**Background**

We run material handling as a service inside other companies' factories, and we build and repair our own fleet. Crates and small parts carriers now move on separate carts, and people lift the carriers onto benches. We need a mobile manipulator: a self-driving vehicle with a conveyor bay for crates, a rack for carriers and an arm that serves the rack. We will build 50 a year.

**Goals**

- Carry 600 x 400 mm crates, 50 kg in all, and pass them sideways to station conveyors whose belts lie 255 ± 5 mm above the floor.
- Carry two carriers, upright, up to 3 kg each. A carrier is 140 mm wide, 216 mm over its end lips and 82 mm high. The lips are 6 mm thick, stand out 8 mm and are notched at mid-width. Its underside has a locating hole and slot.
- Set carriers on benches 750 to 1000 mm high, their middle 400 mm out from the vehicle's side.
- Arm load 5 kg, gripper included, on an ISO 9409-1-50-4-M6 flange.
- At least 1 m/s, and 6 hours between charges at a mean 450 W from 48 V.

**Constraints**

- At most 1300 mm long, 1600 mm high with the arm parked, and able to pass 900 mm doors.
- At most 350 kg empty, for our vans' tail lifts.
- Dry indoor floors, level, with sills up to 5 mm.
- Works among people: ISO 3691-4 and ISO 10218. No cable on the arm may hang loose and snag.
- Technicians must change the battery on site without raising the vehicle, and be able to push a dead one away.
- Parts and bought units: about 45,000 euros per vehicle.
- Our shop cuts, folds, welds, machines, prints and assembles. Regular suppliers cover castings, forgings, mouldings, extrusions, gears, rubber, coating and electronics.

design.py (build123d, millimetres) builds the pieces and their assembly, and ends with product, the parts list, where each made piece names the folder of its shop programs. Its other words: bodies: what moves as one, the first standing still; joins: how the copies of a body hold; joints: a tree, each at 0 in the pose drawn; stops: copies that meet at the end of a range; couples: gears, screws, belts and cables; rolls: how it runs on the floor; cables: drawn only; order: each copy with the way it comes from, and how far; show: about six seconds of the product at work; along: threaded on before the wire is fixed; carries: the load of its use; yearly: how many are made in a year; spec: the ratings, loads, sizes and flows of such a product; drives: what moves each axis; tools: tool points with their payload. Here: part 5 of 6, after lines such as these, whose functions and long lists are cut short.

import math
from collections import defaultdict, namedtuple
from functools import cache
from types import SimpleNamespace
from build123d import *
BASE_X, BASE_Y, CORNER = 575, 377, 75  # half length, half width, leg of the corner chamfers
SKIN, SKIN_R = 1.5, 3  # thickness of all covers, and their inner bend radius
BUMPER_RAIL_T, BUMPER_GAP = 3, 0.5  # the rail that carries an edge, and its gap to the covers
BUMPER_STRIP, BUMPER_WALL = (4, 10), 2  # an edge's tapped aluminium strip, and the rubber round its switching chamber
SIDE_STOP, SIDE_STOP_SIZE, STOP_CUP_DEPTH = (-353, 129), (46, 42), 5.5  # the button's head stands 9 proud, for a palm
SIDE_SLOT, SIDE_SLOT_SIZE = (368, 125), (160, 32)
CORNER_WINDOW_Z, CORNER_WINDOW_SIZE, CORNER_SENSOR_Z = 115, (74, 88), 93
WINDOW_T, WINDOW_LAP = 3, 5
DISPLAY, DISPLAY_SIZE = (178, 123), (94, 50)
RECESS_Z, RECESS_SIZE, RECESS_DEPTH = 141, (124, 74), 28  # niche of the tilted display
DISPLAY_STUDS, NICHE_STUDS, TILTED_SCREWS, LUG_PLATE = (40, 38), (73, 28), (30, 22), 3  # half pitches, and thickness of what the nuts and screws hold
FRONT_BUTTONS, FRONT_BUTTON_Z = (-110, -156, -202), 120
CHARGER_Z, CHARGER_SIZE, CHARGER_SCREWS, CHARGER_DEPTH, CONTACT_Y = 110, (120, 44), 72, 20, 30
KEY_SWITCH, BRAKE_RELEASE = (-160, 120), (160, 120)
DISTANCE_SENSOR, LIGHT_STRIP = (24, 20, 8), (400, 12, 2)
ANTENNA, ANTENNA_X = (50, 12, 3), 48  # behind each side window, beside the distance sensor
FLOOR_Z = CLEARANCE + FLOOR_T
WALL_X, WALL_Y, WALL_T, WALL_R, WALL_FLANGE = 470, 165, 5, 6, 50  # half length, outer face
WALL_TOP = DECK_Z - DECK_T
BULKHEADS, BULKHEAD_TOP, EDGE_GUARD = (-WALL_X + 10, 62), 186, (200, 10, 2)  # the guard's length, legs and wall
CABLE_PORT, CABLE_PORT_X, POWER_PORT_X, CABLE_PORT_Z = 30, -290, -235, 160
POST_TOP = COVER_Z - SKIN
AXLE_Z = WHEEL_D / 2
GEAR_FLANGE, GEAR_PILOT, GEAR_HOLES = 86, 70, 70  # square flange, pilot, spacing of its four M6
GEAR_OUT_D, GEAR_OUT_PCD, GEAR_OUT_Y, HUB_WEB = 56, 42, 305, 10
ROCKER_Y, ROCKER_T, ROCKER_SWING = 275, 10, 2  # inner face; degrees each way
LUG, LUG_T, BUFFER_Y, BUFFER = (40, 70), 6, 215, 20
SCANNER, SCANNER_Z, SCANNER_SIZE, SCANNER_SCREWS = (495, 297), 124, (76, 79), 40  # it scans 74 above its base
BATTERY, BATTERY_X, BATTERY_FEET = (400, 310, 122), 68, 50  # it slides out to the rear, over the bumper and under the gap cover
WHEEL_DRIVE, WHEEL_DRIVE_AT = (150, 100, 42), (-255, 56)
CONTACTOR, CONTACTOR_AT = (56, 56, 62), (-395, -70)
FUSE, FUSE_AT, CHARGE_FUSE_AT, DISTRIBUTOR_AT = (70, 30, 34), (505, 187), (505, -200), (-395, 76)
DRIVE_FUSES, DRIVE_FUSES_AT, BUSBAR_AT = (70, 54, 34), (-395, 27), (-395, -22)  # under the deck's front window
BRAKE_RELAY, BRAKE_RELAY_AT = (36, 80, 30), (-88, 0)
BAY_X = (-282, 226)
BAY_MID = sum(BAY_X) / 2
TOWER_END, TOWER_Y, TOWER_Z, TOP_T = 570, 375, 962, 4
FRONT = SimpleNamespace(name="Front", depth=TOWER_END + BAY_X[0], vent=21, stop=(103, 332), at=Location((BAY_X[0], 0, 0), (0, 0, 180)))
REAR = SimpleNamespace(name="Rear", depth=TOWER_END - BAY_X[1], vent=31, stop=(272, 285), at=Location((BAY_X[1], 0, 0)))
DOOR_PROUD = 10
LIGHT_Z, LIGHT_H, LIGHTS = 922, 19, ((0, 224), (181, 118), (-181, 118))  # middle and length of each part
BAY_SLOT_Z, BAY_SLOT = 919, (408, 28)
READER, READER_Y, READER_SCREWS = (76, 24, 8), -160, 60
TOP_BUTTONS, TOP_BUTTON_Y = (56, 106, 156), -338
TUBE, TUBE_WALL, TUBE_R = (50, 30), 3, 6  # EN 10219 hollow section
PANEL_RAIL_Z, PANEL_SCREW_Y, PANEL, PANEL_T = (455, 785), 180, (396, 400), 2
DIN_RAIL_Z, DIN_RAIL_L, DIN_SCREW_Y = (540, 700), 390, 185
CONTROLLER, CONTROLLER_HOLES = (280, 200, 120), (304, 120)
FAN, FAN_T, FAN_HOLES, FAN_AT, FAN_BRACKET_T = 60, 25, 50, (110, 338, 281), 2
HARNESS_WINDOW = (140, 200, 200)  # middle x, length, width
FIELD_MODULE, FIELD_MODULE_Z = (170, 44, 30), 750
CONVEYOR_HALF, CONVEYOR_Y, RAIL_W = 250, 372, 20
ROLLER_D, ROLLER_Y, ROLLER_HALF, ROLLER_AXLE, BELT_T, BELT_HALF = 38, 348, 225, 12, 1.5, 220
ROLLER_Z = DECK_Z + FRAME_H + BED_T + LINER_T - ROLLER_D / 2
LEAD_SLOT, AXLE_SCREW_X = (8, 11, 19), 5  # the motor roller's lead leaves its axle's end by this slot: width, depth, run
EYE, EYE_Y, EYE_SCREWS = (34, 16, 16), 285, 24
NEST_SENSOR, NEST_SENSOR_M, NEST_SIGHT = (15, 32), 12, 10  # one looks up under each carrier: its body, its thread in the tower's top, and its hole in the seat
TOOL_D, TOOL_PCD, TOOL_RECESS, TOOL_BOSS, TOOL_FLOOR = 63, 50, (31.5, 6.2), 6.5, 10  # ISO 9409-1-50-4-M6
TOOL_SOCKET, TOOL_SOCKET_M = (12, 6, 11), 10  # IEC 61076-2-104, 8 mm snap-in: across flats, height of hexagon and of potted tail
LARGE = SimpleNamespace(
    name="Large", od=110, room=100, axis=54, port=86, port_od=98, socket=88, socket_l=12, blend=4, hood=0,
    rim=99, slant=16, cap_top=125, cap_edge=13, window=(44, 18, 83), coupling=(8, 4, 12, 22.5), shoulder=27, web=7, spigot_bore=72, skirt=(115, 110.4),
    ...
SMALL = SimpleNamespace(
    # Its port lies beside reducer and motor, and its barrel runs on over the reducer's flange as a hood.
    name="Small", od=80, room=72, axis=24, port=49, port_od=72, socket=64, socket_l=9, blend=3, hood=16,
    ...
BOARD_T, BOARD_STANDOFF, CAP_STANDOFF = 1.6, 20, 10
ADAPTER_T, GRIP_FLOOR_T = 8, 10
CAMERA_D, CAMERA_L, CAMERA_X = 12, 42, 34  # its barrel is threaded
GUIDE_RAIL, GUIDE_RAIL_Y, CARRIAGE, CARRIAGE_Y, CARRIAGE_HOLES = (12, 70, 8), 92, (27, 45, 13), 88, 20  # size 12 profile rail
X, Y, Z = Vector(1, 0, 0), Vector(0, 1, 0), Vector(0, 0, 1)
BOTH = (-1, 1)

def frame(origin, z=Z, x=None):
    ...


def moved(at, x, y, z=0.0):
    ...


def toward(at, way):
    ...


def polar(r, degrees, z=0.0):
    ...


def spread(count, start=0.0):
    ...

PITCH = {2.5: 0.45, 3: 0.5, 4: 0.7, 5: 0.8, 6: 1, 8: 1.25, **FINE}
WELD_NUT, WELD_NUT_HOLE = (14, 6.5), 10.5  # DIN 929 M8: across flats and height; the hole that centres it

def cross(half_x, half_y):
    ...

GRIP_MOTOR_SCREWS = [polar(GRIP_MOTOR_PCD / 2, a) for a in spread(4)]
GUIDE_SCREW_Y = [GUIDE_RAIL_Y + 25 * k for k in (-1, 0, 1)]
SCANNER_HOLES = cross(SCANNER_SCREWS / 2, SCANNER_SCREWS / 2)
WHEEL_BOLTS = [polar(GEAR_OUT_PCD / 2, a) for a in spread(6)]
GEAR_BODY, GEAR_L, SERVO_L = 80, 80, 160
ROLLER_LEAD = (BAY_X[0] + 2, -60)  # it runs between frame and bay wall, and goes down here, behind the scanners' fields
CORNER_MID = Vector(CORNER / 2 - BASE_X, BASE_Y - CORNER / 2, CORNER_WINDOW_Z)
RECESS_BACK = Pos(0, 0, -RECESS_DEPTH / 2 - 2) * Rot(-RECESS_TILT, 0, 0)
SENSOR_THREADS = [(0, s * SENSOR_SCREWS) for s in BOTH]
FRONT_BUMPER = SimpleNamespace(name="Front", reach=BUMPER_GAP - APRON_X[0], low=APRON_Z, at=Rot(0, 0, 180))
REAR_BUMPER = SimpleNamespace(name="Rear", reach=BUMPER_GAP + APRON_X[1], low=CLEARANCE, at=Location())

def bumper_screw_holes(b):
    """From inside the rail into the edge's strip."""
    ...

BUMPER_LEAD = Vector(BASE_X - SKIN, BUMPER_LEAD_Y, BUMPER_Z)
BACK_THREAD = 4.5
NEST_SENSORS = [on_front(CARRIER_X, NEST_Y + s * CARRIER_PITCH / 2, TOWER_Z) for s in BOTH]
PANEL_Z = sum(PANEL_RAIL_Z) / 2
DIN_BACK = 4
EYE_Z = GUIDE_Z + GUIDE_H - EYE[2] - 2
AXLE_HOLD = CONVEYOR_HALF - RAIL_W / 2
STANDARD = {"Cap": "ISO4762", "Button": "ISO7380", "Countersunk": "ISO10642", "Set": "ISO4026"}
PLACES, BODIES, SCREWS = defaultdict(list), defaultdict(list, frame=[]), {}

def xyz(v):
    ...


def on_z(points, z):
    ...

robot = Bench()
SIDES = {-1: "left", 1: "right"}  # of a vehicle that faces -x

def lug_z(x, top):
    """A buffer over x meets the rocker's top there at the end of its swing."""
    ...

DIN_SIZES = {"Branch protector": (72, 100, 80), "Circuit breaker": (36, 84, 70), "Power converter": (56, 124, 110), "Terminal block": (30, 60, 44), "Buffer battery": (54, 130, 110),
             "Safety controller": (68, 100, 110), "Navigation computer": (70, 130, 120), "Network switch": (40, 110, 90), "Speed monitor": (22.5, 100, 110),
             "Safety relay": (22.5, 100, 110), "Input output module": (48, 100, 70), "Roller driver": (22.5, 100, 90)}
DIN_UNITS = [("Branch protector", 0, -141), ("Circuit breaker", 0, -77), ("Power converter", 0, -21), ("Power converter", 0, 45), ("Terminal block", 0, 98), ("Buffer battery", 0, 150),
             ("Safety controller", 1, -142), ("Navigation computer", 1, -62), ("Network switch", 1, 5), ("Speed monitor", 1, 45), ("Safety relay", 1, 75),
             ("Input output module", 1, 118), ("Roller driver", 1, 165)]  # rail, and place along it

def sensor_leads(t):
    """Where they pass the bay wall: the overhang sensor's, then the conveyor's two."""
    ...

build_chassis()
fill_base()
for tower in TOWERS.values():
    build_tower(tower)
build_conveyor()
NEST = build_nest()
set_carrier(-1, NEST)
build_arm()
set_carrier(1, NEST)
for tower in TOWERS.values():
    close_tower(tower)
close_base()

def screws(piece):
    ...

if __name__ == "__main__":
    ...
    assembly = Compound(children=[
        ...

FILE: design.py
        *screws("Countersunk screw M4x25"),  # Countersunk screw M4x25
        *screws("Countersunk screw M6x16"),  # Countersunk screw M6x16
        *screws("Set screw M3x3"),  # Set screw M3x3
        *screws("Set screw M6x10"),  # Set screw M6x10
        *screws("White button screw M4x8"),  # White button screw M4x8
    ])

# ================================================================ product
STEEL, SHEET, GALVANISED = "mild steel S235", "steel DC01", "galvanised steel DX51D"
ALU, ALU_SHEET, CAST = "aluminium 6061-T6", "aluminium 5052-H32", "aluminium A356"
BLACK, CHARCOAL, WHITE, GREY, SILVER = "#141414 paint", "#282728 paint", "#ececee paint", "#8c8c8e paint", "#c8c8ca paint"
BLACK_PLASTIC, CAP_BLUE, LIGHT_BLUE = "#161616 plastic", "#86b8e0 paint", "#5cc0ec plastic"
REDUCER = {"Large": "strain wave reducer, high-torque hollow unit 25, 100 to 1, 87 N m at 2000 rpm, 140 average, 204 peak, 369 momentary, bore 29",
           "Small": "strain wave reducer, short high-torque hollow unit 14, 100 to 1, 10 N m at 2000 rpm, 14 average, 36 peak, 70 momentary, bore 14"}
SOLENOID = "pull solenoid 48 V 2 W with sprung brake pin 4, stroke 3"
MOTOR = {"Large": "frameless torque motor 85 x 23, bore 51, 2.4 N m, 48 V winding for 3000 rpm", "Small": "frameless torque motor 60 x 10, bore 33, 0.5 N m, 48 V"}
BEARING = {"Large": "thin section bearing 50 x 65 x 7, radial, clearance C3, 6.1 kN", "Small": "thin section bearing 30 x 42 x 7, radial, clearance C3, 2.9 kN"}
GEARMOTOR = "servo motor 48 V 750 W with planetary gearbox 20 to 1, 24 V spring brake and safety encoder with a second output"
GRIPPER_MOTOR = "brushless planetary gear motor 42, 48 V 10 W, 1.8 N m, with CAN driver, encoder and brake"
PROFILE_RAIL = "profile rail, miniature 12, tapped from below, with long carriage"
CASTOR = "low heavy-duty swivel castor, plate 100 x 85, polyurethane wheel 75, 150 kg"
CHARGER = "charging contact block 48 V 40 A"
MOTOR_ROLLER, IDLER = "motor roller 38 x 450, crowned and rubber-lagged, 24 V 40 W, 3 N m, with spring brake", "crowned conveyor roller 38 x 450 on ball bearings"
SAFETY_EDGE = "switching safety edge 14 high, {} long with four bends, on a tapped aluminium strip, four-wire, 24 V"
CABLE_TIE = "miniature cable tie 2.5 wide, heat-stabilised nylon"


def made(piece, material, finish):
    return {"folder": piece.lower().replace(" ", "_"), "material": material, "finish": finish}


def bought(name, finish, grams, **more):
    return {"bought": name, "finish": finish, "grams": grams, **more}


def threads(m, points, z0, z1, male=False, pitch=None):
    return [{"male": male, "d": m, "pitch": pitch or PITCH[m], "from": xyz(a), "to": xyz(b)} for a, b in zip(on_z(points, z0), on_z(points, z1))]


def output_threads(j):
    return threads(j.screws[1], [polar(j.out_pcd / 2, a) for a in spread(j.screws[0])], j.out[1], j.out[1] - 2 * j.screws[1])


def input_threads(j):
    return threads(3, [polar(j.input_pcd / 2, a) for a in spread(6)], -j.input[1], 4.5 - j.input[1])


def edge_threads(b):
    return [{"male": False, "d": 3, "pitch": PITCH[3], "from": xyz(h.at + h.along * BUMPER_RAIL_T), "to": xyz(h.at + h.along * (BUMPER_RAIL_T + BUMPER_STRIP[0]))} for h in bumper_screw_holes(b)]


def standoff_threads(length):
    return threads(3, [(0, 0)], 0, -6, male=True) + threads(3, [(0, 0)], length, length - 7)


BARREL = threads(22, [(0, 0)], 0, -16, male=True, pitch=1)
IDLER_THREADS = [{"male": False, "d": 5, "pitch": PITCH[5], "from": [ROLLER_AXLE / 2, 0, s * AXLE_HOLD], "to": [-ROLLER_AXLE / 2, 0, s * AXLE_HOLD]} for s in BOTH]
SCREW_FINISH = {"": {}, "black": {"finish": "blackened steel"}, "white": {"finish": WHITE}}

PIECES = {
    "Floor plate": made("Floor plate", STEEL, BLACK),
    "Chassis wall left": made("Chassis wall left", STEEL, BLACK),
    "Chassis wall right": made("Chassis wall right", STEEL, BLACK),
    "Bulkhead": made("Bulkhead", STEEL, BLACK),
    "Battery bar": made("Battery bar", STEEL, BLACK),
    "Cover post": made("Cover post", STEEL, BLACK),
    "Castor pad": made("Castor pad", STEEL, BLACK),
    "Gusset": made("Gusset", STEEL, BLACK),
    "Stop lug": made("Stop lug", STEEL, BLACK),
    "Scanner stand": made("Scanner stand", STEEL, BLACK),
    "Pivot tube": made("Pivot tube", STEEL, BLACK),
    "Scanner bracket": made("Scanner bracket", STEEL, BLACK),
    "Rocker plate": made("Rocker plate", STEEL, BLACK),
    "Rocker hub": made("Rocker hub", STEEL, BLACK),
    "Rocker pad": made("Rocker pad", STEEL, BLACK),
    "Deck": made("Deck", STEEL, BLACK),
    "Pivot shaft": made("Pivot shaft", "alloy steel 42CrMo4", "blackened steel"),
    "Wheel hub": made("Wheel hub", ALU, "aluminium"),
    "Battery slide": made("Battery slide", "acetal (POM)", "white plastic"),
    "Gap cover": made("Gap cover", ALU_SHEET, BLACK),
    "Side cover left": made("Side cover left", SHEET, WHITE),
    "Side cover right": made("Side cover right", SHEET, WHITE),
    "Front fascia": made("Front fascia", SHEET, CHARCOAL),
    "Rear fascia": made("Rear fascia", SHEET, CHARCOAL),
    "Display niche": made("Display niche", "PA12", BLACK_PLASTIC),
    "Stop cup": made("Stop cup", "PA12", BLACK_PLASTIC),
    "Side window": made("Side window", "acrylic", BLACK_PLASTIC),
    "Corner window": made("Corner window", "acrylic", BLACK_PLASTIC),
    "Front bumper rail": made("Front bumper rail", ALU_SHEET, SILVER),
    "Rear bumper rail": made("Rear bumper rail", ALU_SHEET, BLACK),
    "Tower post": made("Tower post", STEEL, BLACK),
    "Inner cross tube": made("Inner cross tube", STEEL, BLACK),
    "Outer cross tube": made("Outer cross tube", STEEL, BLACK),
    "Front foot plate": made("Front foot plate", STEEL, BLACK),
    "Front head plate": made("Front head plate", STEEL, BLACK),
    "Front top": made("Front top", ALU_SHEET, CHARCOAL),
    "Front door": made("Front door", ALU_SHEET, CHARCOAL),
    "Front tower cover left": made("Front tower cover left", ALU_SHEET, WHITE),
    "Front tower cover right": made("Front tower cover right", ALU_SHEET, WHITE),
    "Rear foot plate": made("Rear foot plate", STEEL, BLACK),
    "Rear head plate": made("Rear head plate", STEEL, BLACK),
    "Rear top": made("Rear top", ALU_SHEET, CHARCOAL),
    "Rear door": made("Rear door", ALU_SHEET, CHARCOAL),
    "Rear tower cover left": made("Rear tower cover left", ALU_SHEET, WHITE),
    "Rear tower cover right": made("Rear tower cover right", ALU_SHEET, WHITE),
    "Bay wall": made("Bay wall", ALU_SHEET, BLACK),
    "Arm plate": made("Arm plate", ALU, "aluminium"),
    "Fan bracket": made("Fan bracket", GALVANISED, "zinc steel"),
    "Electrical panel": made("Electrical panel", GALVANISED, "zinc steel"),
    "Middle diffuser": made("Middle diffuser", "acrylic", LIGHT_BLUE),
    "Side diffuser": made("Side diffuser", "acrylic", LIGHT_BLUE),
    "Conveyor frame": made("Conveyor frame", ALU, "aluminium"),
    "Belt bed": made("Belt bed", "stainless steel 304", "stainless steel"),
    "Guide rail": made("Guide rail", ALU, GREY),
    "Nip guard": made("Nip guard", ALU_SHEET, BLACK),
    "Fence": made("Fence", ALU_SHEET, SILVER),
    "Nest seat": made("Nest seat", ALU, BLACK),
    "Nest pin": made("Nest pin", "stainless steel 303", "stainless steel"),
    "Nest bracket": made("Nest bracket", ALU, SILVER),
    "Large housing": made("Large housing", CAST, GREY),
    "Large cap": made("Large cap", "PA12", CAP_BLUE),
    "Large gasket": made("Large gasket", "foam", "black rubber"),
    "Large output flange": made("Large output flange", ALU, "aluminium"),
    "Large centre tube": made("Large centre tube", ALU, "aluminium"),
    "Large rotor shaft": made("Large rotor shaft", "steel C45", "blackened steel"),
    "Large brake disc": made("Large brake disc", "stainless steel 304", "stainless steel"),
    "Large friction washer": made("Large friction washer", "phosphor bronze", "bronze"),
    "Large encoder hub": made("Large encoder hub", ALU, "aluminium"),
    "Large rear plate": made("Large rear plate", ALU, "aluminium"),
    "Large drive board": made("Large drive board", "FR4", "green"),
    "Large tube end": made("Large tube end", ALU, "aluminium"),
    "Large arm tube": made("Large arm tube", ALU, "aluminium"),
    "Small housing": made("Small housing", CAST, GREY),
    "Small cap": made("Small cap", "PA12", CAP_BLUE),
    "Small gasket": made("Small gasket", "foam", "black rubber"),
    "Small output flange": made("Small output flange", ALU, "aluminium"),
    "Small centre tube": made("Small centre tube", ALU, "aluminium"),
    "Small rotor shaft": made("Small rotor shaft", "steel C45", "blackened steel"),
    "Small brake disc": made("Small brake disc", "stainless steel 304", "stainless steel"),
    "Small friction washer": made("Small friction washer", "phosphor bronze", "bronze"),
    "Small encoder hub": made("Small encoder hub", ALU, "aluminium"),
    "Small rear plate": made("Small rear plate", ALU, "aluminium"),
    "Small drive board": made("Small drive board", "FR4", "green"),
    "Small tube end": made("Small tube end", ALU, "aluminium"),
    "Small arm tube": made("Small arm tube", ALU, "aluminium"),
    "Foot": made("Foot", ALU, "aluminium"),
    "Elbow": made("Elbow", CAST, GREY),
    "Forearm root": made("Forearm root", ALU, "aluminium"),
    "Tool flange": made("Tool flange", ALU, "aluminium"),
    "Gripper adapter": made("Gripper adapter", ALU, "aluminium"),
    "Gripper sleeve": made("Gripper sleeve", ALU, BLACK),
    "Gripper floor": made("Gripper floor", ALU, "aluminium"),
    "Gripper beam": made("Gripper beam", ALU, WHITE),
    "Beam cover": made("Beam cover", ALU_SHEET, WHITE),
    "Slider": made("Slider", "aluminium 7075-T6", WHITE),
    "Jaw pad": made("Jaw pad", "rubber NBR", "black rubber"),
    "Finger": made("Finger", ALU, WHITE),
    "Jaw": made("Jaw", ALU, WHITE),
    "Pinion": made("Pinion", "steel C45", "blackened steel"),
    "Rack": made("Rack", "steel C45", "blackened steel"),
    "Seal seat": made("Seal seat", ALU, "aluminium"),
    "Large cable guide": made("Large cable guide", "PA12", BLACK_PLASTIC),
    "Elbow cable guide": made("Elbow cable guide", "PA12", BLACK_PLASTIC),
    "Small cable guide": made("Small cable guide", "PA12", BLACK_PLASTIC),
    "Elbow cap": made("Elbow cap", "PA12", CAP_BLUE),
    "Sensor holder": made("Sensor holder", "PA12", BLACK_PLASTIC),
    "Large reducer case": bought(REDUCER["Large"], "bright steel", 1428, material="alloy steel"),
    "Large reducer output": bought(REDUCER["Large"], "bright steel", 420, material="bearing steel", threads=output_threads(LARGE)),
    "Large reducer input": bought(REDUCER["Large"], "bright steel", 200, material="alloy steel", threads=input_threads(LARGE)),
    "Large stator": bought(MOTOR["Large"], "steel", 291, material="laminated silicon steel"),
    "Large windings": bought(MOTOR["Large"], "copper", 170, material="copper, potted"),
    "Large rotor": bought(MOTOR["Large"], "nickel", 191, material="steel ring with neodymium magnets"),
    "Large bearing outer ring": bought(BEARING["Large"], "bright steel", 30, material="bearing steel"),
    "Large bearing inner ring": bought(BEARING["Large"], "bright steel", 20, material="bearing steel"),
    "Large motor encoder ring": bought("magnetic encoder ring, incremental, bore 50", "dark grey", 24, material="stainless steel"),
    "Large output encoder ring": bought("magnetic encoder ring, absolute 18 bit, bore 60", "dark grey", 11, material="stainless steel"),
    "Large V-ring": bought("V-ring seal V-90A", "black rubber", 14, material="rubber NBR"),
    "Large wave washer": bought("wave spring washer 50.5 x 59 x 0.7, for 50 mm shaft, 120 N", "bright steel", 4, material="spring steel"),
    "Large circlip": bought("shaft circlip DIN 471 50 x 2, groove 47 x 2.15", "blackened steel", 10.5, material="spring steel"),
    "Large creep ring": {"bought": "ORING 65x1.5", "material": "rubber NBR"},
    "Large cable tie": bought(CABLE_TIE, "white plastic", 0.3, material="PA66"),
    "Small reducer case": bought(REDUCER["Small"], "bright steel", 490, material="alloy steel"),
    "Small reducer output": bought(REDUCER["Small"], "bright steel", 160, material="bearing steel", threads=output_threads(SMALL)),
    "Small reducer input": bought(REDUCER["Small"], "bright steel", 50, material="alloy steel", threads=input_threads(SMALL)),
    "Small stator": bought(MOTOR["Small"], "steel", 70, material="laminated silicon steel"),
    "Small windings": bought(MOTOR["Small"], "copper", 66, material="copper, potted"),
    "Small rotor": bought(MOTOR["Small"], "nickel", 52, material="steel ring with neodymium magnets"),
    "Small bearing outer ring": bought(BEARING["Small"], "bright steel", 15, material="bearing steel"),
    "Small bearing inner ring": bought(BEARING["Small"], "bright steel", 10, material="bearing steel"),
    "Small motor encoder ring": bought("magnetic encoder ring, incremental, bore 30", "dark grey", 11, material="stainless steel"),
    "Small output encoder ring": bought("magnetic encoder ring, absolute 18 bit, bore 35", "dark grey", 6, material="stainless steel"),
    "Small V-ring": bought("V-ring seal V-55A", "black rubber", 6, material="rubber NBR"),
    "Small wave washer": bought("wave spring washer 30.5 x 37 x 0.3, for 30 mm shaft, 30 N", "bright steel", 0.8, material="spring steel"),
    "Small circlip": bought("shaft circlip DIN 471 30 x 1.5, groove 28.6 x 1.6", "blackened steel", 3.2, material="spring steel"),
    "Small creep ring": {"bought": "ORING 42x1.5", "material": "rubber NBR"},
    "Small cable tie": bought(CABLE_TIE, "white plastic", 0.3, material="PA66"),
    "Hub bearing outer ring": {"bought": "BEARING 6803"},
    "Hub bearing inner ring": {"bought": "BEARING 6803"},
    "Motor encoder reader": bought("magnetic encoder reader, incremental, 3.3 V", BLACK_PLASTIC, 4),
    "Output encoder reader": bought("magnetic encoder reader, absolute SSI, 3.3 V", BLACK_PLASTIC, 3),
    "Brake solenoid": bought(SOLENOID, "zinc steel", 16, material="steel"),
    "Brake pin": bought(SOLENOID, "bright steel", 1, material="hardened steel"),
    "Large board standoff": bought("hexagon standoff M3 x 20, male and female", "brass", 4.2, material="brass", threads=standoff_threads(BOARD_STANDOFF)),
    "Small board standoff": bought("hexagon standoff M3 x 20, male and female", "brass", 4.2, material="brass", threads=standoff_threads(BOARD_STANDOFF)),
    "Cap standoff": bought("hexagon standoff M3 x 10, male and female", "brass", 2.1, material="brass", threads=standoff_threads(CAP_STANDOFF)),
    "Gripper motor": bought(GRIPPER_MOTOR, "zinc steel", 380, material="steel", threads=threads(3, GRIP_MOTOR_SCREWS, 0, 8)),
    "Gripper motor shaft": bought(GRIPPER_MOTOR, "bright steel", 20, material="steel"),
    "Camera": bought("camera head with ring light, barrel M12 x 1, 42 long, 5 V 2 W, with plug", BLACK_PLASTIC, 25, threads=threads(CAMERA_D, [(0, 0)], GRIP_FLOOR_T, 0, male=True)),
    "Vision module": bought("marker reading module for a camera head, 48 V 3 W, supply and CAN looped through", BLACK, 30, material="aluminium"),
    "Tool socket": bought("snap-in panel socket 8 mm, four poles, 60 V 4 A, with potted cores", "nickel", 7, material="brass",
                          threads=threads(TOOL_SOCKET_M, [(0, 0)], TOOL_FLOOR, TOOL_RECESS[1], male=True)),
    "Tool plug": bought("snap-in angled plug 8 mm, keyed, four poles, 60 V 4 A", BLACK_PLASTIC, 5, material="PA6"),
    "Guide rail 12": bought(PROFILE_RAIL, "bright steel", 45, material="bearing steel", threads=threads(3, [(0, y - GUIDE_RAIL_Y) for y in GUIDE_SCREW_Y], 0, -6)),
    "Carriage 12": bought(PROFILE_RAIL, "bright steel", 54, material="bearing steel", threads=threads(3, cross(CARRIAGE_HOLES / 2, CARRIAGE_HOLES / 2), -CARRIAGE[2], 4 - CARRIAGE[2])),
    "Diamond pin 3x8": bought("diamond locating pin 3 m6 x 8, straight shank 4 long, hardened and ground", "bright steel", 0.4, material="hardened steel"),
    "Dowel 4x12": {"bought": "ISO2338 4x12"},
    "Dowel 4x20": {"bought": "ISO2338 4x20"},
    "Dowel 6x12": {"bought": "ISO2338 6x12"},
    "Dowel 8x20": {"bought": "ISO2338 8x20"},
    "Weld nut M8": bought("hexagon weld nut DIN 929 M8", "steel", 6, material="mild steel", threads=threads(8, [(0, 0)], -1, WELD_NUT[1])),
    "Clinch nut M4": {"bought": "CLINCH M4"},
    "White clinch stud M3x12": {"bought": "STUD M3x12", "finish": WHITE},
    "Dark clinch stud M3x12": {"bought": "STUD M3x12", "finish": CHARCOAL},
    "Lock nut M3": {"bought": "ISO10511 M3"},
    "Stud M4x30": {"bought": "ROD M4x30"},
    "Nut M4": {"bought": "ISO4032 M4"},
    "Wheel motor": bought(GEARMOTOR, BLACK, 3900, material="aluminium"),
    "Wheel gearbox": bought(GEARMOTOR, "grey steel", 2400, material="steel", threads=threads(6, cross(GEAR_HOLES / 2, GEAR_HOLES / 2), 0, -12)),
    "Wheel gearbox output": bought(GEARMOTOR, "bright steel", 900, material="steel", threads=threads(6, WHEEL_BOLTS, GEAR_OUT_Y - ROCKER_Y, GEAR_OUT_Y - ROCKER_Y - 12)),
    "Tyre": bought("polyurethane tyre 160 x 40, bore 130, for bonding", "black rubber", 600, material="polyurethane on a steel band"),
    "Pivot bush": bought("flanged bush 25 x 28 x 21.5", "bronze", 27, material="bronze"),
    "End washer": bought("wide washer 8.4 x 35 x 2", "zinc steel", 14, material="steel"),
    "Rubber buffer": bought("rubber buffer 20 x 20 with M6 stud", "black rubber", 14, material="rubber NR", threads=threads(6, [(0, 0)], 0, 10, male=True)),
    "Castor plate": bought(CASTOR, "zinc steel", 230, material="steel"),
    "Castor fork": bought(CASTOR, "zinc steel", 330, material="steel"),
    "Castor wheel": bought(CASTOR, "dark grey plastic", 240, material="polyurethane"),
    "Battery": bought("lithium iron phosphate battery 48 V 60 Ah with protection, management, thermistors and switched charge port", BLACK, 33000, material="steel"),
    "Wheel drive": bought("servo drive 48 V 25 A, 60 A peak, with 24 V logic supply, safe torque off and brake output", BLACK, 700, material="aluminium"),
    "Main contactor": bought("contactor 48 V 150 A with precharge, coil 24 V", BLACK_PLASTIC, 430),
    "Main fuse": bought("fuse holder with fuse 80 V 125 A", BLACK_PLASTIC, 120),
    "Charge fuse": bought("fuse holder with fuse 80 V 50 A", BLACK_PLASTIC, 120),
    "Power distributor": bought("distribution block 80 V 150 A with a branch fuse 25 A", BLACK_PLASTIC, 140),
    "Drive fuses": bought("fuse block 80 V with a common feed and three fuses of 32 A", BLACK_PLASTIC, 190),
    "Return busbar": bought("covered busbar 80 V 150 A, five ways", BLACK_PLASTIC, 140),
    "Brake relay": bought("relay module 24 V 6 A, with four force-guided changeover contacts", BLACK_PLASTIC, 90),
    "Edge guard": bought("clip-on rubber edge trim for 5 mm plate, 200 long", "black rubber", 14, material="rubber EPDM"),
    "Laser scanner": bought("safety laser scanner, 275 degrees, with scan data on Ethernet, 24 V 4 W", BLACK_PLASTIC, 670, threads=threads(4, SCANNER_HOLES, 0, 8)),
    "Front safety edge": bought(SAFETY_EDGE.format(1320), "black rubber", 130, material="rubber EPDM"),
    "Front edge strip": bought(SAFETY_EDGE.format(1320), "aluminium", 140, material="aluminium", threads=edge_threads(FRONT_BUMPER)),
    "Rear safety edge": bought(SAFETY_EDGE.format(1230), "black rubber", 120, material="rubber EPDM"),
    "Rear edge strip": bought(SAFETY_EDGE.format(1230), "aluminium", 130, material="aluminium", threads=edge_threads(REAR_BUMPER)),
    "Distance sensor": bought("time-of-flight distance sensor 24 V 1 W", BLACK_PLASTIC, 15, threads=threads(3, SENSOR_THREADS, 0, BACK_THREAD)),
    "Antenna": bought("self-adhesive antenna 2.4 and 5 GHz, with coaxial lead", BLACK_PLASTIC, 4),
    "Status display": bought("colour display 4.3 inch, 24 V 3 W", LIGHT_BLUE, 160, material="glass"),
    "Tilted display": bought("touch display 3.5 inch, 24 V 2 W", LIGHT_BLUE, 70, material="glass", threads=threads(3, cross(*TILTED_SCREWS), 0, BACK_THREAD)),
    "Charging block": bought(CHARGER, BLACK_PLASTIC, 220, material="PA6-GF30 V0", threads=threads(4, [(s * CHARGER_SCREWS, 0) for s in BOTH], 0, -10)),
    "Minus contact": bought(CHARGER, "copper", 48, material="copper"),
    "Plus contact": bought(CHARGER, "copper", 48, material="copper"),
    "Green button": bought("lit push button 22 mm, green, 24 V", "#4f9a72 plastic", 25, threads=BARREL),
    "Yellow button": bought("lit push button 22 mm, yellow, 24 V", "#e3c25a plastic", 25, threads=BARREL),
    "Red button": bought("lit push button 22 mm, red, 24 V", "#c4505a plastic", 25, threads=BARREL),
    "Key switch": bought("key switch 22 mm, 48 V 2 A", BLACK_PLASTIC, 40, threads=BARREL),
    "Brake release button": bought("latching lit push button 22 mm, blue, 24 V 2 A", "#3060b0 plastic", 25, threads=BARREL),
    "Stop button": bought("emergency stop button 22 mm, head 34, two break contacts", "#d9452b plastic", 45, threads=BARREL),
    "Ring nut": bought("panel nut M22 x 1", BLACK_PLASTIC, 3, threads=threads(22, [(0, 0)], 0, -5, pitch=1)),
    "Cable bush 8x1.5": bought("rubber cable bush 4.8 x 8 x 1.5", "black rubber", 0.2, material="rubber EPDM"),
    "Cable bush 8x8": bought("rubber cable bush 4.8 x 8 x 8", "black rubber", 0.4, material="rubber EPDM"),
    "Cable bush 6x3": bought("rubber cable bush 3.6 x 6 x 3", "black rubber", 0.1, material="rubber EPDM"),
    "Cable bush 6x8": bought("rubber cable bush 3.6 x 6 x 8", "black rubber", 0.3, material="rubber EPDM"),
    "Cable bush 8x30": bought("rubber cable bush 4.8 x 8 x 30", "black rubber", 1.3, material="rubber EPDM"),
    "Cable bush 30x5": bought("rubber cable bush 24 x 30 x 5", "black rubber", 2.2, material="rubber EPDM"),
    "Light strip": bought("LED light strip 24 V 6 W, blue, self-adhesive", "white plastic", 20),
    "Fan": bought("fan 60 x 25, 24 V 2 W", BLACK_PLASTIC, 60),
    "Mounting rail": bought("top-hat rail EN 60715 35 x 7.5", "zinc steel", 130, material="steel"),
    "Power converter": bought("DC converter 48 V to 24 V 240 W", "grey plastic", 800),
    "Terminal block": bought("terminal block, 6 ways, 32 A", "grey plastic", 80),
    "Circuit breaker": bought("circuit breakers 60 V DC, two of 10 A", "grey plastic", 240),
    "Branch protector": bought("electronic circuit protector 24 V, two feeds, twelve two-pole branches fused at 1 to 4 A", "grey plastic", 300),
    "Buffer battery": bought("sealed lead buffer battery 24 V 1.2 Ah, with charger and fuse 2 A", "grey plastic", 1700),
    "Safety controller": bought("safety controller 24 V 5 W, two channels", "grey plastic", 420),
    "Speed monitor": bought("safe speed and direction monitor for two encoders, 24 V 3 W", "grey plastic", 160),
    "Safety relay": bought("safety relay 24 V 6 A, two force-guided contacts in series, with feedback", "grey plastic", 180),
    "Roller driver": bought("motor roller driver 24 V 4 A, with brake output", "grey plastic", 120),
    "Navigation computer": bought("fanless navigation computer with inertial sensor, 24 V 45 W", "grey plastic", 1400),
    "Network switch": bought("network switch, eight ports, with wireless client and two antenna sockets, 24 V 8 W", "grey plastic", 450),
    "Input output module": bought("input and output module 24 V 4 A", "grey plastic", 220),
    "Arm controller": bought("arm controller 48 V DC 1200 W, 2400 W for 2 s, with 24 V logic supply, safe stop 1 and 2 and safe torque off", "grey paint", 4300, material="aluminium"),
    "Field module": bought("field input and output module, 12 ports, 24 V 4 A", BLACK_PLASTIC, 320),
    "Photo sensor": bought("photoelectric sensor 24 V", "#b8323c plastic", 15),
    "Nest sensor": bought("photoelectric sensor with background suppression, barrel M12 x 1, range 2 to 10, 24 V", BLACK_PLASTIC, 15,
                          threads=threads(NEST_SENSOR_M, [(0, 0)], 0, TOP_T - 0.2, male=True)),
    "Overhang sensor": bought("through-beam sensor 24 V", "light grey plastic", 35),
    "Tag reader": bought("radio tag reader 24 V 2 W", "#5a5a5c plastic", 30),
    "Door spacer": bought("hexagon standoff M3 x 10, male and female", "brass", 2.1, material="brass", threads=standoff_threads(DOOR_PROUD)),
    "Motor roller axle": bought(MOTOR_ROLLER, "bright steel", 450, material="steel"),
    "Motor roller shell": bought(MOTOR_ROLLER, BLACK, 1450, material="steel"),
    "Idler axle": bought(IDLER, "bright steel", 440, material="steel", threads=IDLER_THREADS),
    "Idler shell": bought(IDLER, "zinc steel", 650, material="steel"),
    "Belt": bought("endless antistatic conveyor belt 440 x 1.5, 3 N/mm at 1 percent, with low-friction fabric back", "black rubber", 1130, material="rubber"),
    "Bed liner": bought("self-adhesive sliding tape 450 x 0.5", "white plastic", 132, material="UHMW-PE on acrylic adhesive"),
    "Carrier": bought("antistatic carrier box 216 x 140 x 82, filled", "#48484a plastic", 1500, material="PP", prop=True),
    **{piece: {"bought": f"{STANDARD[kind]} M{m}x{length}", **SCREW_FINISH[colour]} for piece, (kind, m, length, colour) in SCREWS.items()},
}

# ================================================================ cables
# Rails
#   48 V battery, 60 Ah, switched on by the key switch: main fuse 125 A, 140 from its plug, 16 mm2. All its plugs are on its rear face.
#     Its leads run forward outside the chassis walls, under the gap cover. It is charged at 40 A through a 50 A fuse and its own port, 10 mm2, which it keeps dead until the dock answers.
#   48 V drives, behind the contactor, each with its own 32 A fuse and 6 mm2: two wheel drives of 25 A (60 A peak), and the arm controller, 25 A (50 A for 2 s).
#     Base, shoulder and elbow take 14 A each at rated torque and full speed, 21 A at peak; the controller shares its 1200 W among them.
#   Return: the battery's minus, 16 mm2, ends on the 150 A busbar. Each wheel drive and the arm controller has its own 6 mm2 to it; so has the terminal block, 4 mm2, for both converters and the 0 V.
#   24 V, 2 x 10 A, from the two converters behind the distributor's 25 A fuse and the breakers, ahead of the contactor. Each load has its own branch of the protector, two poles of 0.75 mm2 or more.
#     Logic: safety controller with scanners and contactor coil 2 A, speed monitor 1 A, computer 4 A, switch 1 A, arm controller's logic 2 A.
#     Loads: each wheel drive's logic and brake 2 A, roller 4 A, both input and output modules 4 A each, buffer battery 1 A; together they draw 7 A at most.
#   24 V buffer battery, 1.2 Ah behind its 2 A fuse: it holds both wheel brakes open for an hour, with the key off or the main battery flat.
# Drivers and inputs
#   Wheel motors: each its wheel drive, by one hybrid cable for winding and encoder; the drives hang on the computer's CAN bus and the safety controller's stop and torque-off lines.
#     The second output of each safety encoder: the speed monitor, which gives the safety controller speed and direction of both wheels.
#     Each brake: its drive's brake output, through the brake relay. The release button in the rear fascia throws that relay over to the buffer battery, and the robot can be pushed;
#     a contact of the relay tells the safety controller, which keeps the torque off meanwhile.
#   Arm: 48 V and CAN run from the controller through each hollow shaft, from drive board to drive board: 3 x 1 mm2 a pole to the elbow, and behind that board's 6.3 A fuse 2 x 0.5 mm2 a pole in the wrist.
#     Each board drives its motor (26 A or 6 A peak, two pins a phase) and brake solenoid, and reads its two encoders; the last passes 48 V and CAN on to the socket in the tool flange.
#   Gripper motor and camera: the tool plug, through the vision module, which reads the stations' markers and sends their places on CAN. No other lead passes a joint.
#   Both scanners: the safety controller, which picks their fields by speed and direction: 1 m at 1.26 m/s, 0.25 m under 0.3 m/s, and cut out for a station or the charger under 0.05 m/s.
#     A trip is a protective stop. The contactor stays closed; the arm stops and holds under watch (safe stop 2); the wheels brake on a watched ramp of 2 m/s2, in 0.63 s and 0.4 m,
#     and then lose their torque (safe stop 1); the safety relay drops the roller. Work goes on when the field is clear. Too high a speed or too slow a ramp drops torque and brakes at once.
#   Both safety edges: the safety controller, each by a four-wire lead that it watches for a break. They guard the last stretch to a station, where the scanners' fields are cut out:
#     an edge switches after 2 of its 6.5 mm of travel and drops torque and brakes at once, and the wheels stop from the docking speed of 0.05 m/s in 3 mm.
#   Six stop buttons: the safety controller. It drops the roller's safety relay at once, has the drives brake wheels and arm to rest, and after 0.7 s drops their torque
#     and the contactor (stop category 1), until it is reset. Arm controller and wheel drives stay awake on their 24 V.
#     The brake pins then fall on discs that stand still; only when power fails do they catch a turning disc, which slips in its clutch.
#   Scan data of both scanners: the switch, and through it the computer. Radio: the switch, by a coaxial lead to an antenna behind each side window.
#   Motor roller and its spring brake: the roller driver, whose only supply passes both contacts of the safety relay; the input and output module gives it no more than run and direction.
#   Fans, light strip, lit buttons, tag reader and all sensors: the input and output module in front, or the field module in the rear tower.
#   Displays and battery management: the computer.
# In base and towers the cables are tied to the frames and end in plugs; ties and plugs are not drawn
CABLES, TAKEN = [], defaultdict(int)
BEND = 3.7  # radius, in diameters
RED, BLUE, ORANGE, YELLOW, GREEN = "#b02020 plastic", "#2040a0 plastic", "#e07820 plastic", "#d8c020 plastic", "#30904a plastic"
PROTECTOR, BREAKER, LOGIC_CONVERTER, LOAD_CONVERTER, TERMINALS, BUFFER_BATTERY, SAFETY, COMPUTER, SWITCH, SPEED_MONITOR, SAFETY_RELAY, MODULE_IO, ROLLER_DRIVER = range(len(DIN_UNITS))


def course(corners):
    """Bodies, points and directions of a way through corners, each a point or (body, point)."""
    bodies, points = zip(*[(c[0], Vector(c[1])) if isinstance(tuple(c)[0], str) else ("frame", Vector(c)) for c in corners])
    return bodies, points, [(b - a).normalized() for a, b in zip(points, points[1:])]


def wire(d, finish, *corners, radius=None):
    """A cable with rounded corners."""
    (bodies, points, ways), radius = course(corners), radius or BEND * d
    through = [(bodies[0], points[0], ways[0])]
    for body, p, a, b in zip(bodies[1:], points[1:], ways, ways[1:]):
        half = math.radians(a.get_angle(b)) / 2
        leg, sag = radius * math.tan(half), radius * (1 / math.cos(half) - 1)
        middle = [(body, p + (b - a).normalized() * sag, (a + b).normalized())] if half > 0.5 else []
        through += [(body, p - a * leg, a)] + middle + [(body, p + b * leg, b)] if half > 0.001 else [(body, p, a)]
    through.append((bodies[-1], points[-1], ways[-1]))
    CABLES.append({"d": d, "finish": finish, "through": [[body, xyz(p), xyz(way)] for body, p, way in through]})


def cores(d, finishes, *corners, radius=None):
    """Single cores, side by side along one way."""
    bodies, points, ways = course(corners)
    for finish, angle in zip(finishes, spread(len(finishes))):
        aside, own = toward(frame((0, 0, 0), ways[0]), polar(0.52 * d / math.sin(math.pi / len(finishes)), angle)), []
        for body, p, a, b in zip(bodies, points, ways[:1] + ways, ways + ways[-1:]):
            mitre = aside.dot(b) / (1 + a.dot(b))
            own.append((body, p + aside - a * mitre))
            aside -= (a + b) * mitre
        wire(d, finish, *own, radius=radius)


def inside(t, *points):
    return [moved(t.at, *p) for p in points]


def plug(unit):
    """From the room behind the door into the next free socket of a unit on the front panel, or of the field module."""
    t, (wide, high, deep), z, y, back = (REAR, FIELD_MODULE, FIELD_MODULE_Z, 0, 0) if unit == "field" else (FRONT, DIN_SIZES[DIN_UNITS[unit][0]], DIN_RAIL_Z[DIN_UNITS[unit][1]], DIN_UNITS[unit][2], DIN_BACK)
    columns = int(wide // 14)
    row, column = divmod(TAKEN[unit], columns)
    TAKEN[unit] += 1
    y, z = y + 14 * (column - (columns - 1) / 2), z - high / 2 + 16 + 12 * row
    return inside(t, (200 + 7 * row, y, z), (SKIN + TUBE[1] + PANEL_T + back + deep, y, z))


def from_below(unit):
    duct, socket = plug(unit)
    return [Vector(duct.X, duct.Y, 420), duct, socket]


def from_above(unit):
    duct, socket = plug(unit)
    return [Vector(duct.X, duct.Y, 830), duct, socket]


def riser(x, y, z, unit):
    """From that height in the base up through the deck's front window."""
    return [(x, y, z), (x, y, 290)] + from_below(unit)

def wire_base():
    drive_top, fuse_top, contactor_top, high = FLOOR_Z + WHEEL_DRIVE[2], FLOOR_Z + FUSE[2], FLOOR_Z + CONTACTOR[2], CABLE_PORT_Z - 5
    (drive_x, drive_y), (branch_x, branch_y), (contactor_x, contactor_y) = WHEEL_DRIVE_AT, DISTRIBUTOR_AT, CONTACTOR_AT
    loop = lambda a, b, z: [a, (*a[:2], z), (*b[:2], z), b]
    stud = lambda at, s, z: (at[0] + 24 * s, at[1], z)
    rear, under_deck, outside = BATTERY_X + BATTERY[0], (BULKHEAD_TOP + EDGE_GUARD[2] + WALL_TOP) / 2, WALL_Y + 85
    over_power = POST_TOP - 7  # signal leads cross the power leads at this height, under the gap cover
    forward = lambda y, unit: [(-230, y, under_deck), (-300, y, 182)] + riser(-368, y, 182, unit)
    power_port = lambda s, x, z: [(POWER_PORT_X + x, s * y, CABLE_PORT_Z + z) for y in (outside - x, WALL_Y - 55)]

    def past_wheel(s, lane, x, z):
        """From the rear, so far outside the chassis wall and clear of the tyre, over the middle stop lug, to which it is tied, and in by the wall's port."""
        y, lug = s * (WALL_Y + lane), lug_z(0, AXLE_Z + GEAR_BODY / 2) + LUG_T + 3
        return [(200 - lane, y, over_power), (LUG[0], y, lug), (-LUG[0], y, lug), (POWER_PORT_X - 5, y, over_power),
                (CABLE_PORT_X + x, y, CABLE_PORT_Z + z), (CABLE_PORT_X + x, s * (WALL_Y - 45), CABLE_PORT_Z + z)]

    wire(8, RED, (rear, 125, 105), (FUSE_AT[0] + 24, 125, 105), stud(FUSE_AT, 1, 105), stud(FUSE_AT, 1, fuse_top))
    wire(8, RED, stud(FUSE_AT, -1, fuse_top), stud(FUSE_AT, -1, 110), (FUSE_AT[0] - 24, outside, CABLE_PORT_Z), *power_port(1, 0, 0), stud(DISTRIBUTOR_AT, 1, 140), stud(DISTRIBUTOR_AT, 1, fuse_top))
    wire(8, RED, *loop(stud(DISTRIBUTOR_AT, -1, fuse_top), (contactor_x - 16, contactor_y - 12, contactor_top), 134))
    fused = lambda x, y, z=fuse_top: (DRIVE_FUSES_AT[0] + x, DRIVE_FUSES_AT[1] + y, z)
    busbar = lambda x, y, z=fuse_top: (BUSBAR_AT[0] + x, BUSBAR_AT[1] + y, z)
    relay = lambda x, y, z=FLOOR_Z + BRAKE_RELAY[2]: (BRAKE_RELAY_AT[0] + x, BRAKE_RELAY_AT[1] + y, z)
    wire(8, RED, *loop((contactor_x + 16, contactor_y - 12, contactor_top), fused(-10, 0), 130))
    wire(8, BLUE, (rear, -90, 140), (rear + 42, -90, 140), (rear + 42, 4 - outside, CABLE_PORT_Z), *power_port(-1, 4, 0), (drive_x - 45, -82, 128), busbar(26, 0, 124), busbar(26, 0))
    for s in BOTH:
        wire(6, RED, *loop(fused(24, 18 * s), (drive_x - 60, s * drive_y + 15, drive_top), 118))
        wire(6, BLUE, *loop(busbar(10, 7 * s), (drive_x - 60, s * drive_y - 15, drive_top), 103))
    wire(5, RED, (branch_x, branch_y, fuse_top), (branch_x, branch_y, 110), *riser(-405, 60, 170, BREAKER))
    wire(5, BLUE, busbar(-26, 0), busbar(-26, 0, 95), *riser(-432, -10, 135, TERMINALS))
    wire(4, YELLOW, (contactor_x - 4, contactor_y + 16, contactor_top), (contactor_x - 4, contactor_y + 16, 120), *riser(-405, -60, 170, SAFETY))
    wire(4, GREEN, (rear, -110, 170), (rear + 22, -110, 170), (rear + 22, -5 - outside, 170), *power_port(-1, -5, 5), *riser(-368, -68, CABLE_PORT_Z + 5, COMPUTER))
    wire(4, YELLOW, (BASE_X - 34, *KEY_SWITCH), (520, *KEY_SWITCH), (495, -120, KEY_SWITCH[1]), (rear, -120, KEY_SWITCH[1]))
    wire(4, YELLOW, (BASE_X - 34, *BRAKE_RELEASE), (515, *BRAKE_RELEASE), (495, outside, CABLE_PORT_Z + 8), *power_port(1, 0, 8), (POWER_PORT_X, 70, CABLE_PORT_Z + 8), relay(-8, 0, 150), relay(-8, 0))
    for y, colour, unit in ((-33, RED, BUFFER_BATTERY), (33, YELLOW, SAFETY)):
        wire(4, colour, relay(-8, y), relay(-8, y, under_deck), *forward(y, unit))
    contacts = BASE_X - SKIN - CHARGER_DEPTH
    wire(7, BLUE, (contacts, CONTACT_Y, CHARGER_Z), (rear, CONTACT_Y, CHARGER_Z))
    wire(7, RED, (contacts, -CONTACT_Y, CHARGER_Z), (contacts - 27, -CONTACT_Y, CHARGER_Z), stud(CHARGE_FUSE_AT, 1, 100), stud(CHARGE_FUSE_AT, 1, fuse_top))
    wire(7, RED, stud(CHARGE_FUSE_AT, -1, fuse_top), stud(CHARGE_FUSE_AT, -1, 100), (rear + 32, -60, 100), (rear, -60, 100))
    for s, word in SIDES.items():
        y = s * (drive_y + 36)
        wire(8, ORANGE, (drive_x + 55, y, drive_top), (drive_x + 55, y, 160), (f"{word} rocker", (0, y, 160)), (f"{word} rocker", (0, y, AXLE_Z + GEAR_BODY / 2)))
        motor_end = lambda y, z: [(f"{word} rocker", (0, s * y, height)) for height in (AXLE_Z + GEAR_BODY / 2 - 4, z)]
        wire(4, GREEN, *motor_end(42, 150), (-100, s * 42, under_deck), *forward(s * 42, SPEED_MONITOR))
        wire(4, RED, *motor_end(56, 140), relay(8, s * 33, 140), relay(8, s * 33))
        wire(4, RED, relay(-BRAKE_RELAY[0] / 2, s * 30, 55), (drive_x + WHEEL_DRIVE[0] / 2, s * 30, 55))
        wire(4, RED, (drive_x - 30, s * 60, drive_top), (drive_x - 30, s * 60, 142), *riser(-405, s * 48, 142, PROTECTOR))
        wire(4, GREEN, (drive_x - 15, s * 50, drive_top), (drive_x - 15, s * 50, 150), *riser(-405, s * 36, 150, COMPUTER))
        wire(4, YELLOW, (drive_x, s * 40, drive_top), (drive_x, s * 40, 172), *riser(-405, s * 24, 172, SAFETY))
        # through the walls' ports
        port = lambda x, z: [(CABLE_PORT_X + x, s * (WALL_Y + 45), CABLE_PORT_Z + z), (CABLE_PORT_X + x, s * (WALL_Y - 45), CABLE_PORT_Z + z)]
        back = s * (BASE_Y - SKIN - STOP_CUP_DEPTH - 36)
        wire(4, YELLOW, (SIDE_STOP[0], back, SIDE_STOP[1]), (SIDE_STOP[0], back - s * 15, SIDE_STOP[1]), (SIDE_STOP[0], back - s * 15, CABLE_PORT_Z), *port(-7, 0), *riser(-385, s * 66, CABLE_PORT_Z, SAFETY))
        behind = SKIN + WINDOW_T + DISTANCE_SENSOR[2]
        sensor = Vector(SIDE_SLOT[0] - DISTANCE_SENSOR[0] / 2, s * (BASE_Y - behind + DISTANCE_SENSOR[2] / 2), SIDE_SLOT[1])
        wire(4, BLACK_PLASTIC, sensor, sensor - X * 25, (280, s * 310, over_power), *past_wheel(s, 41, 0, 7), *riser(-385, s * 58, CABLE_PORT_Z + 7, MODULE_IO))
        aerial = SIDE_SLOT[0] + ANTENNA_X
        wire(3, BLACK_PLASTIC, (aerial, s * (BASE_Y - SKIN - WINDOW_T - ANTENNA[2]), SIDE_SLOT[1]), (aerial, s * 340, SIDE_SLOT[1]), (300, s * 320, over_power), *past_wheel(s, 34, 0, 0),
             *riser(-385, s * 74, CABLE_PORT_Z, SWITCH))
        if s < 0:
            nose = SCANNER[0] - SCANNER_SIZE[0] / 2
            wire(5, YELLOW, (nose, -SCANNER[1], 172), (210, -SCANNER[1], 172), (190, -280, over_power), *past_wheel(s, 61, 0, -7), *riser(-385, -42, CABLE_PORT_Z - 7, SAFETY))
            wire(4, GREEN, (nose + 1, 8 - SCANNER[1], 172), (330, 8 - SCANNER[1], 172), (280, -280, over_power), *past_wheel(s, 27, 7, 0), *riser(-385, -34, CABLE_PORT_Z, SWITCH))
        else:
            wire(3.5, YELLOW, BUMPER_LEAD + X * BUMPER_RAIL_T, BUMPER_LEAD - X * 30, (500, 300, 100), (420, 300, over_power), *past_wheel(s, 27, 7, 0), *riser(-385, 34, CABLE_PORT_Z, SAFETY))
    wire(3.5, BLACK_PLASTIC, (BAY_MID - CONVEYOR_HALF + LEAD_SLOT[1], -ROLLER_Y, ROLLER_Z), (ROLLER_LEAD[0], -ROLLER_Y, ROLLER_Z), (*ROLLER_LEAD, ROLLER_Z), (*ROLLER_LEAD, 172), *riser(-385, -50, 172, ROLLER_DRIVER))
    # through the front bulkhead's slot
    slot = lambda y, unit: [(-WALL_X - 22, y, high)] + riser(-428, y, high, unit)
    for s in BOTH:
        inward, along = (X - Y * s).normalized(), (-X - Y * s).normalized()
        sensor = Vector(CORNER_MID.X, s * CORNER_MID.Y, CORNER_SENSOR_Z) + inward * (behind - DISTANCE_SENSOR[2] / 2)
        wire(4, BLACK_PLASTIC, sensor + along * DISTANCE_SENSOR[0] / 2, sensor + along * 48, (-540, s * 262, CORNER_SENSOR_Z), (-520, s * 130, CORNER_SENSOR_Z), *slot(s * 60, MODULE_IO))
    lead = moved(FRONT_BUMPER.at, *BUMPER_LEAD)
    wire(3.5, YELLOW, lead - X * BUMPER_RAIL_T, lead + X * 30, (-505, -120, 70), *slot(-50, SAFETY))
    for d, colour, z, y, unit in ((5, YELLOW, high, 45, SAFETY), (4, GREEN, high + 10, 15, SWITCH)):
        wire(d, colour, (-SCANNER[0], SCANNER[1] - SCANNER_SIZE[0] / 2, z), (-SCANNER[0], 120, z), *slot(y, unit))
    wire(4, BLACK_PLASTIC, (SKIN + 16 - BASE_X, *DISPLAY), (-530, *DISPLAY), *slot(30, COMPUTER))
    tilted = frame(-X * BASE_X, -X, -Y) * Pos(0, RECESS_Z, -SKIN) * RECESS_BACK
    wire(4, BLACK_PLASTIC, tilted.position, moved(tilted, 0, 0, -25), *slot(0, COMPUTER))
    for k, y in enumerate(FRONT_BUTTONS):
        wire(4, BLACK_PLASTIC, (34 - BASE_X, y, FRONT_BUTTON_Z), (-524 + 6 * k, y, FRONT_BUTTON_Z), *slot(-20 - 10 * k, MODULE_IO))
    # from the rear tower, over the battery and the bulkhead's edge guard
    window_x = BAY_X[1] + HARNESS_WINDOW[0]
    from_controller = lambda y: [(window_x, y, PANEL_Z - CONTROLLER[1] / 2), (window_x, y, under_deck)]
    for colour, y, end in ((RED, 5, (fused(24, 0, 135), fused(24, 0))), (BLUE, -5, (busbar(-9, 4, 150), busbar(-9, 4)))):
        wire(6, colour, *from_controller(y), (-230, y, under_deck), (-320, y, 155), *end)
    for d, colour, y, unit in ((5, GREEN, 62, SWITCH), (4, YELLOW, 24, SAFETY), (5, RED, 15, PROTECTOR)):
        wire(d, colour, *from_controller(y), *forward(y, unit))
    for d, colour, y, unit in ((6, GREEN, -24, SWITCH), (5, RED, -15, PROTECTOR)):
        wire(d, colour, *from_below("field")[::-1], (window_x + 30, y, 290), (window_x + 30, y, under_deck), *forward(y, unit))
    for s in BOTH:
        button, y = (REAR.stop[0], s * REAR.stop[1]), s * 52
        wire(4, YELLOW, *inside(REAR, (*button, TOWER_Z - 36), (*button, 885), (230, y, 830), (230, y, under_deck)), *forward(y, SAFETY))


def wire_towers():
    links = [(a, b, 5, colour) for a, colour in ((PROTECTOR, RED), (TERMINALS, BLUE), (BREAKER, ORANGE)) for b in (LOGIC_CONVERTER, LOAD_CONVERTER)] + [(TERMINALS, PROTECTOR, 5, BLUE)]
    links += [(PROTECTOR, b, 4, RED) for b in (SAFETY, SPEED_MONITOR, COMPUTER, SWITCH, MODULE_IO, SAFETY_RELAY, BUFFER_BATTERY)]
    links += [(SWITCH, b, 4, GREEN) for b in (COMPUTER, SAFETY, MODULE_IO)] + [(SAFETY, b, 4, YELLOW) for b in (SPEED_MONITOR, SAFETY_RELAY)]
    for a, b, d, colour in links + [(SAFETY_RELAY, ROLLER_DRIVER, 4, RED), (MODULE_IO, ROLLER_DRIVER, 4, BLACK_PLASTIC)]:
        wire(d, colour, *plug(a)[::-1], *plug(b))
    for s in BOTH:
        wire(4, YELLOW, *inside(FRONT, *[(FRONT.stop[0], s * FRONT.stop[1], z) for z in (TOWER_Z - 36, 885)]), *from_above(SAFETY))
    for x in TOP_BUTTONS:
        wire(4, BLACK_PLASTIC, *inside(REAR, *[(x, TOP_BUTTON_Y, z) for z in (TOWER_Z - 34, 885)]), *from_above("field"))
    for t, unit in ((FRONT, MODULE_IO), (REAR, "field")):
        for s in BOTH:
            fan = (FAN_AT[0], s * (FAN_AT[1] + FAN_T / 2))
            wire(4, BLACK_PLASTIC, *inside(t, (*fan, FAN_AT[2] + FAN / 2), (*fan, 350)), *from_below(unit))
            wire(4, BLACK_PLASTIC, *inside(t, (-6, s * EYE_Y, EYE_Z + EYE[2] / 2), (60, s * EYE_Y, EYE_Z + EYE[2] / 2)), *from_below(unit))
        wire(4, BLACK_PLASTIC, *inside(t, *[(x, *sensor_leads(t)[0]) for x in (0, 70)]), *from_above(unit))
    wire(4, BLACK_PLASTIC, *inside(REAR, (SKIN, READER_Y, BAY_SLOT_Z + 8), (55, READER_Y, BAY_SLOT_Z + 8), (75, READER_Y, 885)), *from_above("field"))
    cores(1.5, (RED, BLUE), *inside(FRONT, (FRONT.depth, 110, LIGHT_Z - LIGHT_STRIP[1] / 2), (FRONT.depth, 110, 875)), *from_above(MODULE_IO))
    for p in NEST_SENSORS:
        wire(4, BLACK_PLASTIC, *inside(FRONT, *[(p.X, p.Y, z) for z in (TOWER_Z - TOP_T - NEST_SENSOR[1], 885)]), *from_above(MODULE_IO))
